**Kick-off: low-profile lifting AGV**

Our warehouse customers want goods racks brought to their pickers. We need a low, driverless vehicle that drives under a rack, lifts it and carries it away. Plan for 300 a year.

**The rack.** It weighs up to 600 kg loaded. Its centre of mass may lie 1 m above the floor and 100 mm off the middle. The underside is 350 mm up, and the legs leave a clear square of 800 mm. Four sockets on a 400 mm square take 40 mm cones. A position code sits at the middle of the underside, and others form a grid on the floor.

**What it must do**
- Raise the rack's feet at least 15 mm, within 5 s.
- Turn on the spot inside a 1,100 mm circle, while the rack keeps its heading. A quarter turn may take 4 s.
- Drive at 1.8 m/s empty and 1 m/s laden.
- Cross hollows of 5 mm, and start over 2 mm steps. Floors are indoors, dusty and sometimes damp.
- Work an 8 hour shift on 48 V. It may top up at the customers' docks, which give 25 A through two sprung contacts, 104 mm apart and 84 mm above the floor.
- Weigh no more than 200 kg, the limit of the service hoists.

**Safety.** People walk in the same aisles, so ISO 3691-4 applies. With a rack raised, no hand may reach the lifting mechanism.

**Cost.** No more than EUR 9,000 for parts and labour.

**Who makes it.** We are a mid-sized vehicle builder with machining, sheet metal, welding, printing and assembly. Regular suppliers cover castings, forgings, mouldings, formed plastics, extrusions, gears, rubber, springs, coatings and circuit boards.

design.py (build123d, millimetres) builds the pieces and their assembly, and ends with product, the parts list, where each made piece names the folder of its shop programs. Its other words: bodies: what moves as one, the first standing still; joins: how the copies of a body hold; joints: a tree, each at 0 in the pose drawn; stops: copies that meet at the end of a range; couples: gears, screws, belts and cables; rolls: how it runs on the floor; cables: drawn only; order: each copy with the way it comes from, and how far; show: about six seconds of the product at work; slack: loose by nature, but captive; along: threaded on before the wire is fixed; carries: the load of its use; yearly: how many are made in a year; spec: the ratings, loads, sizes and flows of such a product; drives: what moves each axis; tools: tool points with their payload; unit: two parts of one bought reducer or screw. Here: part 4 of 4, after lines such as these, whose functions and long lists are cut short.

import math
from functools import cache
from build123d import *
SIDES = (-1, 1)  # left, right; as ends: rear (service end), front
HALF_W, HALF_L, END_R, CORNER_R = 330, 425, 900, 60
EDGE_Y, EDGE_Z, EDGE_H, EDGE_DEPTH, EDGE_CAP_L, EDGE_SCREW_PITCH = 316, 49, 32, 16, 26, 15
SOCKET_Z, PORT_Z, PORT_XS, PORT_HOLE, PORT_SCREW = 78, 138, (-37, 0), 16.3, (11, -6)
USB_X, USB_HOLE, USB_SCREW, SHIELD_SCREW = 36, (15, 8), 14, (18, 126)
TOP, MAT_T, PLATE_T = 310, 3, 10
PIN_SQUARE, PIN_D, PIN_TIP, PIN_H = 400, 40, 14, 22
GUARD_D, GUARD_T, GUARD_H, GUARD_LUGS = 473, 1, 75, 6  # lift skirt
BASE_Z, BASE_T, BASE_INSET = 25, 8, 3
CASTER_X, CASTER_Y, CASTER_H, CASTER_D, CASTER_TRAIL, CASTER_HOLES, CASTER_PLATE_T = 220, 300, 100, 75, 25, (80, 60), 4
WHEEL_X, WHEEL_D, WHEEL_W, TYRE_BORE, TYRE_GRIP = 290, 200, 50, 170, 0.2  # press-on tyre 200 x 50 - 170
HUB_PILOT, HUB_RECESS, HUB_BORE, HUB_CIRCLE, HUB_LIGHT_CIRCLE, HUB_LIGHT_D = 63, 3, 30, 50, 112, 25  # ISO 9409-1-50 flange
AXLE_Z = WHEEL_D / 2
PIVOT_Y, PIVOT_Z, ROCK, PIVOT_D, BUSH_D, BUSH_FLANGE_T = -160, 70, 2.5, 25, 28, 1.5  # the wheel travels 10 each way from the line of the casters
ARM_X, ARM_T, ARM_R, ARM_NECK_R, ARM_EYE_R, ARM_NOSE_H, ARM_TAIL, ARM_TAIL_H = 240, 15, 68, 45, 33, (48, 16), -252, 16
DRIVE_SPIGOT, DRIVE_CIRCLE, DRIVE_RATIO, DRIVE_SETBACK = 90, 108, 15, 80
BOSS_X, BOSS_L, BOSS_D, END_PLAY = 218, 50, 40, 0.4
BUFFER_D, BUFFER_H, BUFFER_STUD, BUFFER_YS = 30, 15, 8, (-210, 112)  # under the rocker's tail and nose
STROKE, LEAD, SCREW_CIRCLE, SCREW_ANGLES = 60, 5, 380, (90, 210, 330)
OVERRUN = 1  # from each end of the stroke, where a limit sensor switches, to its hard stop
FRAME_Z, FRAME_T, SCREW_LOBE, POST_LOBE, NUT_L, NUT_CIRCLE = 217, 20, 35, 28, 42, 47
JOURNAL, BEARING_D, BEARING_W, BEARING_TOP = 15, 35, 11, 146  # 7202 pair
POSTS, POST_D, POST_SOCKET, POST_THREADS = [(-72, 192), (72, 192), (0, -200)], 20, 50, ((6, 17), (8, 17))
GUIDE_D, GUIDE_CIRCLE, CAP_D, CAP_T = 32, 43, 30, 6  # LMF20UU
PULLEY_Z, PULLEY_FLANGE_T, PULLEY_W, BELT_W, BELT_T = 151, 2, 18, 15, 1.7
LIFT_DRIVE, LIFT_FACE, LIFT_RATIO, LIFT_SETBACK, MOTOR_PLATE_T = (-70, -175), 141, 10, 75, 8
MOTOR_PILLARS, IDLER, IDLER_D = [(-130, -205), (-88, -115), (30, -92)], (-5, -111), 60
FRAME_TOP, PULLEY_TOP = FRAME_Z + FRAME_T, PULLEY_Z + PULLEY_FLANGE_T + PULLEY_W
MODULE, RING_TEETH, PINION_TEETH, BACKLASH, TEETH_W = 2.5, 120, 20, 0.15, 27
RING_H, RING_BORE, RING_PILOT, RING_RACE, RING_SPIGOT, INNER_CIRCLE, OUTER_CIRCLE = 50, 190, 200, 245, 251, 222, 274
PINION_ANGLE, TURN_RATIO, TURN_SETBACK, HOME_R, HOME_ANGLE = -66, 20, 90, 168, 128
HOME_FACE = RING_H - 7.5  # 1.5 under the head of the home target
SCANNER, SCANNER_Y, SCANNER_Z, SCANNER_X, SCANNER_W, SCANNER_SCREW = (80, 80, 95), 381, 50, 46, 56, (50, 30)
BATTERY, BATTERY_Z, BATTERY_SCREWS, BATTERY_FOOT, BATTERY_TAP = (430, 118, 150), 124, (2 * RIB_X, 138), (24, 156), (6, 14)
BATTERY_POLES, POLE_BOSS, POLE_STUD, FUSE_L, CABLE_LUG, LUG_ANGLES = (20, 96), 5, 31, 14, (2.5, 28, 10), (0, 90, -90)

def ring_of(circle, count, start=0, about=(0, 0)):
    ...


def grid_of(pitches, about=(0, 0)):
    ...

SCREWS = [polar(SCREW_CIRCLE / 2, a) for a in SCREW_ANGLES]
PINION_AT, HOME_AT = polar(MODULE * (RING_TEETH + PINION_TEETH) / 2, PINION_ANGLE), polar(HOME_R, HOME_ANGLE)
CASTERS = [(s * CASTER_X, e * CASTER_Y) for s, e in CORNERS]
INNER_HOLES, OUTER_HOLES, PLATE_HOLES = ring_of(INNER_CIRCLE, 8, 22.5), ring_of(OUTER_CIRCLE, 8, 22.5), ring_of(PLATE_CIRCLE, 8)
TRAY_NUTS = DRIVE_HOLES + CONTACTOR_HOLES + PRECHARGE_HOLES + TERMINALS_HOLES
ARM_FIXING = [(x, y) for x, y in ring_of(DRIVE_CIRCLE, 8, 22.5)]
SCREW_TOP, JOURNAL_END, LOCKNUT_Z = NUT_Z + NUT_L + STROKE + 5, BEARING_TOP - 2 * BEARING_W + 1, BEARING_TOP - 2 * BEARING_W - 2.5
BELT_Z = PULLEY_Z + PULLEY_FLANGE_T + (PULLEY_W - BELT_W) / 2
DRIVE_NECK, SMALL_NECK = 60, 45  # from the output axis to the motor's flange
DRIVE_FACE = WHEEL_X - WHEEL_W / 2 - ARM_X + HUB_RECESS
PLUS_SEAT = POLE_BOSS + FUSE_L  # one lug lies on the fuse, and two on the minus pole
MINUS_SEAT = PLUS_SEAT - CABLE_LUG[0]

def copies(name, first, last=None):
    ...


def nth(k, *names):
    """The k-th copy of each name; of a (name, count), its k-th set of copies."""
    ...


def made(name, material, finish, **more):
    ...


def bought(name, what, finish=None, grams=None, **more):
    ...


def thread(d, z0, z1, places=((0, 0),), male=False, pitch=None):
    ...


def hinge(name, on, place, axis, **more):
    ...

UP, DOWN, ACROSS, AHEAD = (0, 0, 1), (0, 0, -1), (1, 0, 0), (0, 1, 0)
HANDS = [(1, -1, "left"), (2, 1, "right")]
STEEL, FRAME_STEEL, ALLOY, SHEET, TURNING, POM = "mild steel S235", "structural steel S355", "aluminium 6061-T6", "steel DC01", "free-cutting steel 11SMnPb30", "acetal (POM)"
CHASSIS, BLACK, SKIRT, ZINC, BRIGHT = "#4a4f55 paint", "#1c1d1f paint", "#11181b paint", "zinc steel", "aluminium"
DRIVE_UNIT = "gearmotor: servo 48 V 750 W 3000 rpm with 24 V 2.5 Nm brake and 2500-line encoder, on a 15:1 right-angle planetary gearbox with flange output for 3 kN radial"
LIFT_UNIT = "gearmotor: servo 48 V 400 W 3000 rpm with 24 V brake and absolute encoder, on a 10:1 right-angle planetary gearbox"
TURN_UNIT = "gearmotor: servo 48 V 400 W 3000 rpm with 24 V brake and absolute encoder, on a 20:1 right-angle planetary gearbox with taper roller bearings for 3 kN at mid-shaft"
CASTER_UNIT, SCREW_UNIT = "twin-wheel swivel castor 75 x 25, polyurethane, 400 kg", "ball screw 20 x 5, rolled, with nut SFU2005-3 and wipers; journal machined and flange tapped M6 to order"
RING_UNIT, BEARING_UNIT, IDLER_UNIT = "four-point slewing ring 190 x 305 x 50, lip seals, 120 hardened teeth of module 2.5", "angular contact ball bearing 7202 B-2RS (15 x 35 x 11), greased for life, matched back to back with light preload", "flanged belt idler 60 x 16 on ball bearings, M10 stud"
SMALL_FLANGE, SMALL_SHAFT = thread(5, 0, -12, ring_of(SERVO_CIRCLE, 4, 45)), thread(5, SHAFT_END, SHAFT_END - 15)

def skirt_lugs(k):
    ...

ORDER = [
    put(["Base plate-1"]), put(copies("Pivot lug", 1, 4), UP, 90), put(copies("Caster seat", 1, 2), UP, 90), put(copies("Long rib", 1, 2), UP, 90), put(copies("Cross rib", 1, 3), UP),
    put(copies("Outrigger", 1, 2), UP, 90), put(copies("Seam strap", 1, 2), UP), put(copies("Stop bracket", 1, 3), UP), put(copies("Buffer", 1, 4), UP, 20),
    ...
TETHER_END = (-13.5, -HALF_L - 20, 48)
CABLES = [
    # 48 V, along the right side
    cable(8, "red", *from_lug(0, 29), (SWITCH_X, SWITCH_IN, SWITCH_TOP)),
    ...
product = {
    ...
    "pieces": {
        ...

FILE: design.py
        **made("Camera bridge", STEEL, ZINC), **made("Scanner bracket", STEEL, ZINC), **made("Electronics tray", "aluminium 5052-H32", BRIGHT), **made("Cable rail", "aluminium 5052-H32", BRIGHT),
        **bought("Drive motor", DRIVE_UNIT, BLACK, 2500), **bought("Drive rotor", DRIVE_UNIT, "steel", 800),
        **bought("Drive gearbox", DRIVE_UNIT, "#8d949c paint", 3300, threads=thread(6, 0, -10, ARM_FIXING)),
        **bought("Drive output", DRIVE_UNIT, "steel", 1300, threads=thread(6, DRIVE_FACE, DRIVE_FACE - 13, ring_of(HUB_CIRCLE, 8))),
        **{k: v for name, unit, grams in (("Lift", LIFT_UNIT, 1300), ("Turn", TURN_UNIT, 1600)) for k, v in {
            **bought(f"{name} motor", unit, BLACK, 1300), **bought(f"{name} rotor", unit, "steel", 400),
            **bought(f"{name} gearbox", unit, "#8d949c paint", grams, threads=SMALL_FLANGE), **bought(f"{name} output", unit, "steel", 350, threads=SMALL_SHAFT)}.items()},
        **bought("Caster plate", CASTER_UNIT, ZINC, 480), **bought("Caster fork", CASTER_UNIT, ZINC, 420), **bought("Caster wheel", CASTER_UNIT, "#b8541e plastic", 620),
        **bought("Tread", "press-on tyre 200 x 50 - 170, cast polyurethane of 92 Shore A on a steel band, 700 kg", "#b8541e plastic", 1100),
        **bought("Ball screw", SCREW_UNIT, "steel", 330, threads=thread(12, JOURNAL_END, JOURNAL_END - 20, male=True, pitch=1)), **bought("Ball nut", SCREW_UNIT, "steel", 330, threads=thread(6, 0, -10, ring_of(NUT_CIRCLE, 4, 45))),
        **bought("Bearing outer ring", BEARING_UNIT, "steel", 28), **bought("Bearing inner ring", BEARING_UNIT, "steel", 18),
        **bought("Slewing inner ring", RING_UNIT, "steel", 5700), **bought("Slewing outer ring", RING_UNIT, "blackened steel", 6000, threads=thread(8, RING_H, RING_H - 19, OUTER_HOLES)),
        **bought("Idler stud", IDLER_UNIT, ZINC, 65, threads=thread(10, 0, -15, male=True)), **bought("Idler roller", IDLER_UNIT, BRIGHT, 170),
        **bought("Idler nut", "T-slot nut DIN 508 M10 x 12", "blackened steel", 22, threads=thread(10, -7, 7)),
        **bought("Belt", "timing belt HTD 1295-5M-15, corded polyurethane", "black rubber", 70, material="rubber"),
        **bought("Guide bush", "flanged linear ball bushing LMF20UU (20 x 32 x 42), flange tapped M5 to order", "steel", 190, threads=thread(5, 0, -8, ring_of(GUIDE_CIRCLE, 4, 45))), **bought("Pivot bush", "flanged dry bush 25 x 28 x 21.5, PTFE on bronze", "bronze", 22),
        **bought("Buffer", "polyurethane buffer 30 x 15 with M8 stud, 5 kN", "black rubber", 25, material="rubber", threads=thread(BUFFER_STUD, 0, -BASE_T, male=True)),
        **bought("Cable tie", "cable tie 4.8 x 150, nylon", "black plastic", 1, flexible=True), **bought("Grommet", "rubber grommet for a 6 hole in 1.5 sheet, bore 3", "black rubber", 0.2, material="rubber"),
        **bought("Shell screw", "flanged button screw ISO 7380-2 M8 x 20", ZINC, 12, threads=thread(8, 0, -20, male=True)), **bought("Key", "parallel key DIN 6885 B 5 x 5 x 18", "steel", 3.5),
        **bought("Battery", "LiFePO4 battery pack 48 V 30 Ah in a steel case, with protection board (BMS), thermistors and CAN; sleeps on command, wakes on a charger or on a dry contact across its wake input", "#30343a paint", 15000,
                 threads=[{"male": True, "d": 8, "pitch": 1.25, "from": [BATTERY[0] / 2 + boss, s * BATTERY_POLES[0], BATTERY_POLES[1]], "to": [BATTERY[0] / 2 + POLE_STUD, s * BATTERY_POLES[0], BATTERY_POLES[1]]} for s, boss in ((1, PLUS_SEAT), (-1, MINUS_SEAT))]),
        **bought("Fuse", "terminal fuse 80 A 58 V for an M8 stud, bore 13", "red plastic", 40), **bought("Fuse lug", "crimp lug 16 mm2 for M12, sleeved", "tin", 11),
        **bought("Fuse nut", "insulating nut M8 for a terminal fuse: glass-filled PPS round a threaded insert, with a collar 12.7 x 15", "black plastic", 11, threads=thread(8, 0, 12)),
        **bought("Cable lug", "crimp lug 16 mm2 for M8, sleeved", "tin", 9), **bought("Pole nut", "insulated cap nut M8", "black plastic", 9, threads=thread(8, 0, 12)),
        **bought("Isolator", "battery isolator switch 48 V 100 A, with terminal cover", "#b0231c plastic", 180, threads=thread(22, 0, 10, male=True, pitch=1.5)),
        **bought("Contactor", "DC contactor 48 V 100 A, coil 24 V 6 W, with mirror contact and fused voltage tap", "black plastic", 190),
        **bought("Precharge", "precharge unit 48 V: relay with 24 V coil, 22 ohm 50 W resistor and 3 A fuse", BRIGHT, 90),
        **bought("Distribution block", "two-pole distribution block 100 A, with two 30 A and two 15 A fuses of 58 V", "#c9c9c4 plastic", 130),
        **bought("Fuse box", "covered fuse box 100 A with minus bar, and two 30 A fuses and one 10 A fuse of 58 V", "black plastic", 160),
        **bought("Servo drive", "servo drive 48 V, 20 A, 60 A peak, with CANopen, two-channel safe torque off, encoder output, release input, and a brake output with a supply of its own", "#2d3540 paint", 330),
        **bought("Safety controller", "safety controller 24 V 4 W, PL d: two-channel inputs with test pulses, 8k2 edge input, monitored reset, speed monitor for two encoders, safe outputs of 2 A", "#e0b820 plastic", 260),
        **bought("Converter", "DC-DC converter 48 V to 24 V 240 W, fused, common minus", BRIGHT, 420), **bought("Computer", "navigation computer 24 V 20 W with inertial unit, radio and Ethernet switch", "#59626c paint", 750),
        **bought("Camera", "code reading camera 24 V 4 W with ring light", BRIGHT, 170),
        **bought("Scanner", "safety laser scanner 24 V 6 W, type 3, PL d, switched fields to 3 m, two safe outputs", "#e0b820 plastic", 800, threads=thread(4, 0, 9, grid_of(SCANNER_SCREW))),
        **bought("Antenna", "stub antenna 2.4 and 5 GHz, M8 bulkhead", "black plastic", 15, threads=thread(8, 0, -12, male=True)), **bought("Antenna nut", "ISO4035 M8"),
        **bought("Limit sensor", "inductive proximity sensor M12, range 4 mm, 24 V PNP", "nickel", 25, threads=thread(12, 10, -37, male=True, pitch=1)),
        **bought("Lift-down sensor", "inductive safety sensor M12, range 4 mm, 24 V, PL d, two safe outputs", "#e0b820 plastic", 30, threads=thread(12, 10, -37, male=True, pitch=1)),
        **bought("Home sensor", "inductive proximity sensor M12, long, range 4 mm, 24 V PNP", "nickel", 35, threads=thread(12, HOME_FACE, -30, male=True, pitch=1)), **bought("Sensor nut", "ISO4035 M12x1"),
        **bought("Stop button", "emergency stop button 22 mm, 40 mm head, two break contacts, 24 V", "#c8401c plastic", 45, threads=thread(22, 0, -18, male=True, pitch=1.5)),
        **bought("Start button", "lit push button 19 mm, green, 24 V, two separate make contacts", "#2bf08c plastic", 20, threads=thread(19, 0, -14, male=True, pitch=1)),
        **bought("Reset button", "lit push button 19 mm, blue, 24 V", "#3348ff plastic", 20, threads=thread(19, 0, -14, male=True, pitch=1)),
        **bought("Release switch", "guarded push button 19 mm, sunk in its bezel, momentary, two make contacts, 24 V", "black plastic", 22, threads=thread(19, 0, -14, male=True, pitch=1)),
        **bought("Panel nut", "panel nut M22 x 1.5", "black plastic", 3, threads=thread(22, 0, 5, pitch=1.5)), **bought("Button nut", "panel nut M19 x 1", "nickel", 3, threads=thread(19, 0, 3, pitch=1)),
        **bought("Safety edge", "self-adhesive pressure-sensitive safety edge 32 x 16, with 8k2 end resistor", "black rubber", 330, material="rubber EPDM"),
        **bought("Charge socket", "round charging socket 48 V 25 A, touch-safe, two poles and pilot, M22", "#5a5d62 paint", 45, threads=thread(22, 0, -14, male=True, pitch=1.5)), **bought("Dust cap", "dust cap for the charging socket, on a tether", "#b8232c plastic", 6),
        **bought("Tether eye", "crimp eye for a 4 screw", "tin", 0.5),
        **bought("Round port", "M12 flange socket, Ethernet or pendant", "nickel", 22, threads=thread(3, 0, -5, [(s * PORT_SCREW[0], s * PORT_SCREW[1]) for s in SIDES])),
        **bought("USB port", "USB-A panel socket", "nickel", 10, threads=thread(3, 0, -5, [(s * USB_SCREW, 0) for s in SIDES])),
        **{name: {"bought": size} for size, names in {
            "ISO4762 M4x40": ["Rim screw"], "ISO4762 M4x16": ["Edge cap screw"], "ISO4762 M5x10": ["Base screw"], "ISO4762 M5x30": ["Bush screw"], "ISO4017 M5x35": ["Jack screw"], "ISO4762 M6x8": ["Home target"],
            "ISO4762 M6x12": ["Keeper screw", "Battery screw"], "ISO4762 M6x16": ["Column screw", "Wheel screw"], "ISO4762 M6x20": ["Nut screw"], "ISO4762 M6x25": ["Gearbox screw"],
            "ISO4762 M8x12": ["Caster screw"], "ISO4762 M8x25": ["Turn plate screw"], "ISO4762 M8x50": ["Ring screw"], "ISO4762 M8x70": ["Post screw"],
            "ISO7380 M3x6": ["Board screw", "Port screw", "Strap screw"], "ISO7380 M4x16": ["Camera screw"], "ISO7380 M4x10": ["Scanner screw", "Unit screw"], "ISO7380 M5x12": ["Flag screw", "Tray screw", "Lift skirt screw"],
            "ISO7380 M5x16": ["Motor plate screw", "Pulley screw", "Pinion screw", "Turn gearbox screw"], "ISO10642 M4x12": ["Bearing cap screw"], "ISO10642 M5x16": ["Lift gearbox screw"],
            "ISO10642 M6x20": ["Cap screw", "Pillar screw"], "ISO10642 M8x25": ["Flange screw", "Shell post screw"], "ISO10642 M10x20": ["Pin screw"], "ISO4032 M3": ["Shield nut"], "ISO4032 M5": ["Jack nut"],
            "TAPPING 2.9x9.5": ["LED board screw"], "TAPPING 3.9x13": ["Lens screw", "Block screw"], "ISO4032 M6": ["Contact nut"], "ISO10511 M4": ["Camera nut"], "ISO7040 M6": ["Lead nut"], "ISO10511 M12x1": ["Locknut"],
            "ISO7089 M4": ["Rim washer"], "ISO7089 M8": ["Turn plate washer"], "ISO7089 M12": ["Locknut washer"], "ISO2338 6x16": ["Dowel"], "CLINCH M4": ["Clinch nut"], "STANDOFF M3x12": ["Standoff"], "STUD M6x25": ["Contact stud"],
        }.items() for name in names},
        **bought("Panel screw", "ISO7380 M4x6", "blackened steel"), **bought("Plate screw", "ISO4762 M8x12", ZINC),
    },
    "bodies": {
        "chassis": ["Base plate-1"],
        **{f"{hand} rocker": nth(k, "Rocker arm", "Rocker boss", "Caster carrier", ("Pivot bush", 2), "Drive gearbox", "Drive motor", ("Gearbox screw", 8), "Caster plate", ("Caster screw", 4)) for k, s, hand in HANDS},
        **{f"{hand} wheel": nth(k, "Drive output", "Wheel hub", "Tread", ("Wheel screw", 8)) for k, s, hand in HANDS},
        **{f"{hand} rotor": nth(k, "Drive rotor") for k, s, hand in HANDS},
        **{f"swivel {k}": nth(k, "Caster fork") for k in (1, 2, 3, 4)},
        **{f"caster wheel {k}": nth(k, "Caster wheel") for k in (1, 2, 3, 4)},
        **{f"screw {k}": nth(k, "Ball screw", "Key", "Screw pulley", ("Bearing inner ring", 2), "Locknut washer", "Locknut") for k in (1, 2, 3)},
        "motor pulley": ["Lift output-1", "Key-4", "Motor pulley-1", "End washer-1", "Pulley screw-1"],
        "lift rotor": ["Lift rotor-1"],
        "idler": ["Idler roller-1"],
        "lift": nth(1, "Lift frame", ("Ball nut", 3), ("Nut screw", 12), ("Guide bush", 3), ("Bush screw", 12), ("Flag", 2), ("Flag screw", 4), "Turn gearbox", "Turn motor", ("Turn gearbox screw", 4),
                    "Turn plate", ("Turn plate washer", 3), ("Turn plate screw", 3), "Slewing inner ring", ("Ring screw", 8), "Home sensor", ("Sensor nut", 2)),
        "turntable": nth(1, "Slewing outer ring", "Turntable flange", ("Flange screw", 8), "Home target", ("Dowel", 2), "Top plate", "Mat", ("Plate screw", 8), ("Rack pin", 4), ("Pin screw", 4), "Opening rim", "Camera window",
                         ("Rim washer", 4), ("Rim screw", 4), "Lift skirt", ("Skirt lug", GUARD_LUGS), ("Lift skirt screw", GUARD_LUGS)),
        "pinion": ["Turn output-1", "Key-5", "Pinion-1", "End washer-2", "Pinion screw-1"],
        "turn rotor": ["Turn rotor-1"],
        "dust cap": ["Dust cap-1"],
    },
    # Screws in metal that have no lock nut are set with medium threadlocker, which isn't listed as a join
    "joins": [
        # MIG fillet welds, in a jig
        *[[c, "Base plate-1", "weld"] for c in nth(1, ("Long rib", 2), ("Cross rib", 3), ("Outrigger", 2), ("Pivot lug", 4), ("Caster seat", 2), ("Seam strap", 2), ("Stop bracket", 3))],
        *[[c, f"Long rib-{k}", "weld"] for k in (1, 2) for c in copies("Cross rib", 1, 3) + nth(k, "Outrigger", "Caster seat")],
        *[[f"Outrigger-{k}", f"Pivot lug-{2 * k - 1}", "weld"] for k in (1, 2)],
        *[[c, f"Rocker arm-{k}", "weld"] for k in (1, 2) for c in nth(k, "Rocker boss", "Caster carrier")],
        # TIG stitch welds from inside
        *[[c, skirt, "weld"] for k, skirt in ((1, "Rear skirt-1"), (2, "Front skirt-1")) for c in skirt_lugs(k) + nth(k, ("Lamp shelf", 2))],
        *[[c, "Lift skirt-1", "weld"] for c in copies("Skirt lug", 1, GUARD_LUGS)],
        *[[c, f"Rocker boss-{k}", "press"] for k in (1, 2) for c in nth(k, ("Pivot bush", 2))],
        *[[f"Tread-{k}", f"Wheel hub-{k}", "press"] for k in (1, 2)],
        *[[c, "Turntable flange-1", "press"] for c in copies("Dowel", 1, 2)],
        # Nuts, standoffs and studs are self-clinching: the sheet flows into their undercuts
        *[[c, "Electronics tray-1", "press"] for c in copies("Clinch nut", 1, len(TRAY_NUTS)) + copies("Standoff", 1, 4)],
        *[[c, skirt, "press"] for k, skirt in ((0, "Rear skirt-1"), (4, "Front skirt-1")) for c in copies("Clinch nut", len(TRAY_NUTS) + k + 1, len(TRAY_NUTS) + k + 4)],
        *[[f"Contact stud-{k}", f"Charge contact-{k}", "press"] for k in (1, 2)],
        *[[c, f"Cable rail-{k}", "tie"] for k in (1, 2) for c in nth(k, ("Cable tie", 3))], *[[c, "Camera bridge-1", "tie"] for c in copies("Cable tie", 7, 8)],
        ["Mat-1", "Top plate-1", "glue"], ["Safety edge-1", "Front skirt-1", "glue"], ["Number plate-1", "Front skirt-1", "glue"], ["Button tag-1", "Front skirt-1", "glue"], *[[c, "Service panel-1", "glue"] for c in copies("Polarity tag", 1, 2)],
    ],
    "joints": [
        # Each rocker shares its load between wheel and rear caster, so all six stand on an uneven floor. Laden, the wheels carry 2640 N of 7540:
        # at a friction of 0.6 they pull 1400 N, and a pair of casters takes 880 N to start over a step of 2 and 1100 over 3.
        # The chassis stands on the front casters and the two pivots, 243 to each side. 600 kg that is 1 m high and 100 off centre tips sideways at 2 m/s2 (0.5 allowed);
        # lying 100 behind, it rocks the chassis 2.5 degrees onto the nose buffers from 0.9 m/s2 on, and the rear casters then bear it.
        *[joint for k, s, hand in HANDS for joint in (
            hinge(f"{hand} rocker", "chassis", (s * (BOSS_X + BOSS_L / 2), PIVOT_Y, PIVOT_Z), ACROSS, range=[-ROCK, ROCK], holds_by="load"),
            hinge(f"{hand} wheel", f"{hand} rocker", (s * WHEEL_X, 0, AXLE_Z), ACROSS),
            hinge(f"{hand} rotor", f"{hand} rocker", (s * (ARM_X - DRIVE_SETBACK), DRIVE_NECK, AXLE_Z), AHEAD))],
        *[joint for k, (x, y) in enumerate(CASTERS, 1) for joint in (
            hinge(f"swivel {k}", "chassis" if y > 0 else "left rocker" if x < 0 else "right rocker", (x, y, CASTER_H - 15), UP),
            hinge(f"caster wheel {k}", f"swivel {k}", (x, y - CASTER_TRAIL, CASTER_D / 2), ACROSS))],
        {"name": "lift", "type": "slide", "on": "chassis", "moves": "lift", "at": [*POSTS[2], FRAME_Z - NUT_L / 2], "axis": UP, "range": [-OVERRUN, STROKE + OVERRUN]},
        *[hinge(f"screw {k}", "chassis", (x, y, BEARING_TOP - BEARING_W), UP) for k, (x, y) in enumerate(SCREWS, 1)],
        hinge("motor pulley", "chassis", (*LIFT_DRIVE, LIFT_FACE), UP),
        hinge("lift rotor", "chassis", (LIFT_DRIVE[0], LIFT_DRIVE[1] - SMALL_NECK, LIFT_FACE - LIFT_SETBACK), AHEAD),
        hinge("idler", "chassis", (*IDLER, BELT_Z + BELT_W / 2), UP),
        hinge("turntable", "lift", (0, 0, FRAME_TOP + RING_H / 2), UP),
        hinge("pinion", "lift", (*PINION_AT, FRAME_TOP), UP),
        hinge("turn rotor", "lift", (PINION_AT[0] + SMALL_NECK, PINION_AT[1], FRAME_TOP - TURN_SETBACK), ACROSS),
        {"name": "dust cap", "type": "ball", "on": "chassis", "moves": "dust cap", "at": list(TETHER_END), "axis": UP, "slack": True},
    ],
    "stops": [
        {"joint": "lift", "at": -OVERRUN, "between": ["Guide bush-3", "Pedestal-3"]}, {"joint": "lift", "at": STROKE + OVERRUN, "between": ["Guide bush-3", "Post cap-3"]},
        *[{"joint": f"{hand} rocker", "at": angle, "between": [f"Rocker arm-{k}", stop]} for k, s, hand in HANDS for angle, stop in zip((ROCK, -ROCK), nth(k, ("Buffer", 2)))],
    ],
    "couples": [
        *[{"follows": f"{hand} rotor", "drive": f"{hand} wheel", "ratio": s * DRIVE_RATIO, "between": nth(k, "Drive rotor", "Drive output"), "unit": True} for k, s, hand in HANDS],
        *[{"follows": f"screw {k}", "drive": "lift", "ratio": -360 / LEAD, "between": nth(k, "Ball screw", "Ball nut"), "unit": True} for k in (1, 2, 3)],
        {"follows": "motor pulley", "drive": "screw 2", "between": ["Motor pulley-1", "Screw pulley-2"], "belt": "Belt-1"},
        {"follows": "idler", "drive": "screw 3", "between": ["Idler roller-1", "Screw pulley-3"], "belt": "Belt-1", "crossed": True},
        {"follows": "lift rotor", "drive": "motor pulley", "ratio": LIFT_RATIO, "between": ["Lift rotor-1", "Lift output-1"], "unit": True},
        {"follows": "pinion", "drive": "turntable", "ratio": -RING_TEETH / PINION_TEETH, "between": ["Pinion-1", "Slewing outer ring-1"]},
        {"follows": "turn rotor", "drive": "pinion", "ratio": TURN_RATIO, "between": ["Turn rotor-1", "Turn output-1"], "unit": True},
    ],
    "drives": [
        # 2.39 Nm x 15 x 0.9; the gearbox limits the peak. From the two encoders, the safety controller allows 2 m/s and 0.3 in reverse only while the lift is down;
        # raised, 1.2 m/s, 0.15 in reverse, and 0.5 m/s2 in speeding up and sideways in a curve. The scanner's field is 1.6 m up to 1.2 m/s and 2.2 m above.
        # With 0.15 s of reaction, the laden stop takes 0.8 m (1.25 on a wet floor, load 100 forward), and the empty one from 2 m/s 1.0 m (1.8)
        *[{"joint": f"{hand} wheel", "by": nth(k, "Drive motor", "Drive rotor"), "rated": 32, "peak": 80, "speed": 1150, "brake": True} for k, s, hand in HANDS],
        # 1.27 Nm x 10 on a lead of 5, at 0.7 overall; the drive's current limit sets the peak: 17.1 Nm on a pitch radius of 28.65 is 597 N, of the belt's 610
        {"joint": "lift", "by": ["Lift motor-1", "Lift rotor-1"], "rated": 11000, "peak": 15000, "speed": 20, "brake": True},
        # 1.27 Nm x 120 x 0.85
        {"joint": "turntable", "by": ["Turn motor-1", "Turn rotor-1"], "rated": 130, "peak": 300, "speed": 45, "brake": True},
    ],
    "tools": [{"on": "Mat-1", "at": [0, 0, TOP], "payload_kg": 600}],
    "rolls": {"along": AHEAD, "wheels": [[f"{hand} wheel", f"Tread-{k}"] for k, s, hand in HANDS] + [[f"caster wheel {k}", f"Caster wheel-{k}"] for k in (1, 2, 3, 4)]},
    "carries": [{"on": ["Mat-1"], "newtons": 5900}],
    "cables": CABLES,
    "order": ORDER,
    "show": [
        {"light": True, "seconds": 0.2}, {"move": {"roll": 400}, "seconds": 1.3}, {"move": {"lift": STROKE}, "seconds": 3}, {"move": {"turntable": 90, "roll": 0}, "seconds": 2},
    ],
    # Length and width are over the safety edge and the dust cap. The load is the payload on an uneven floor.
    "spec": {"size": [900, 2 * (HALF_W + EDGE_DEPTH), TOP + PIN_H], "grams": 150000, "volts": 48, "run_hours": 8, "loads": [{"on": "Mat-1", "newtons": 6600, "way": DOWN}]},
}
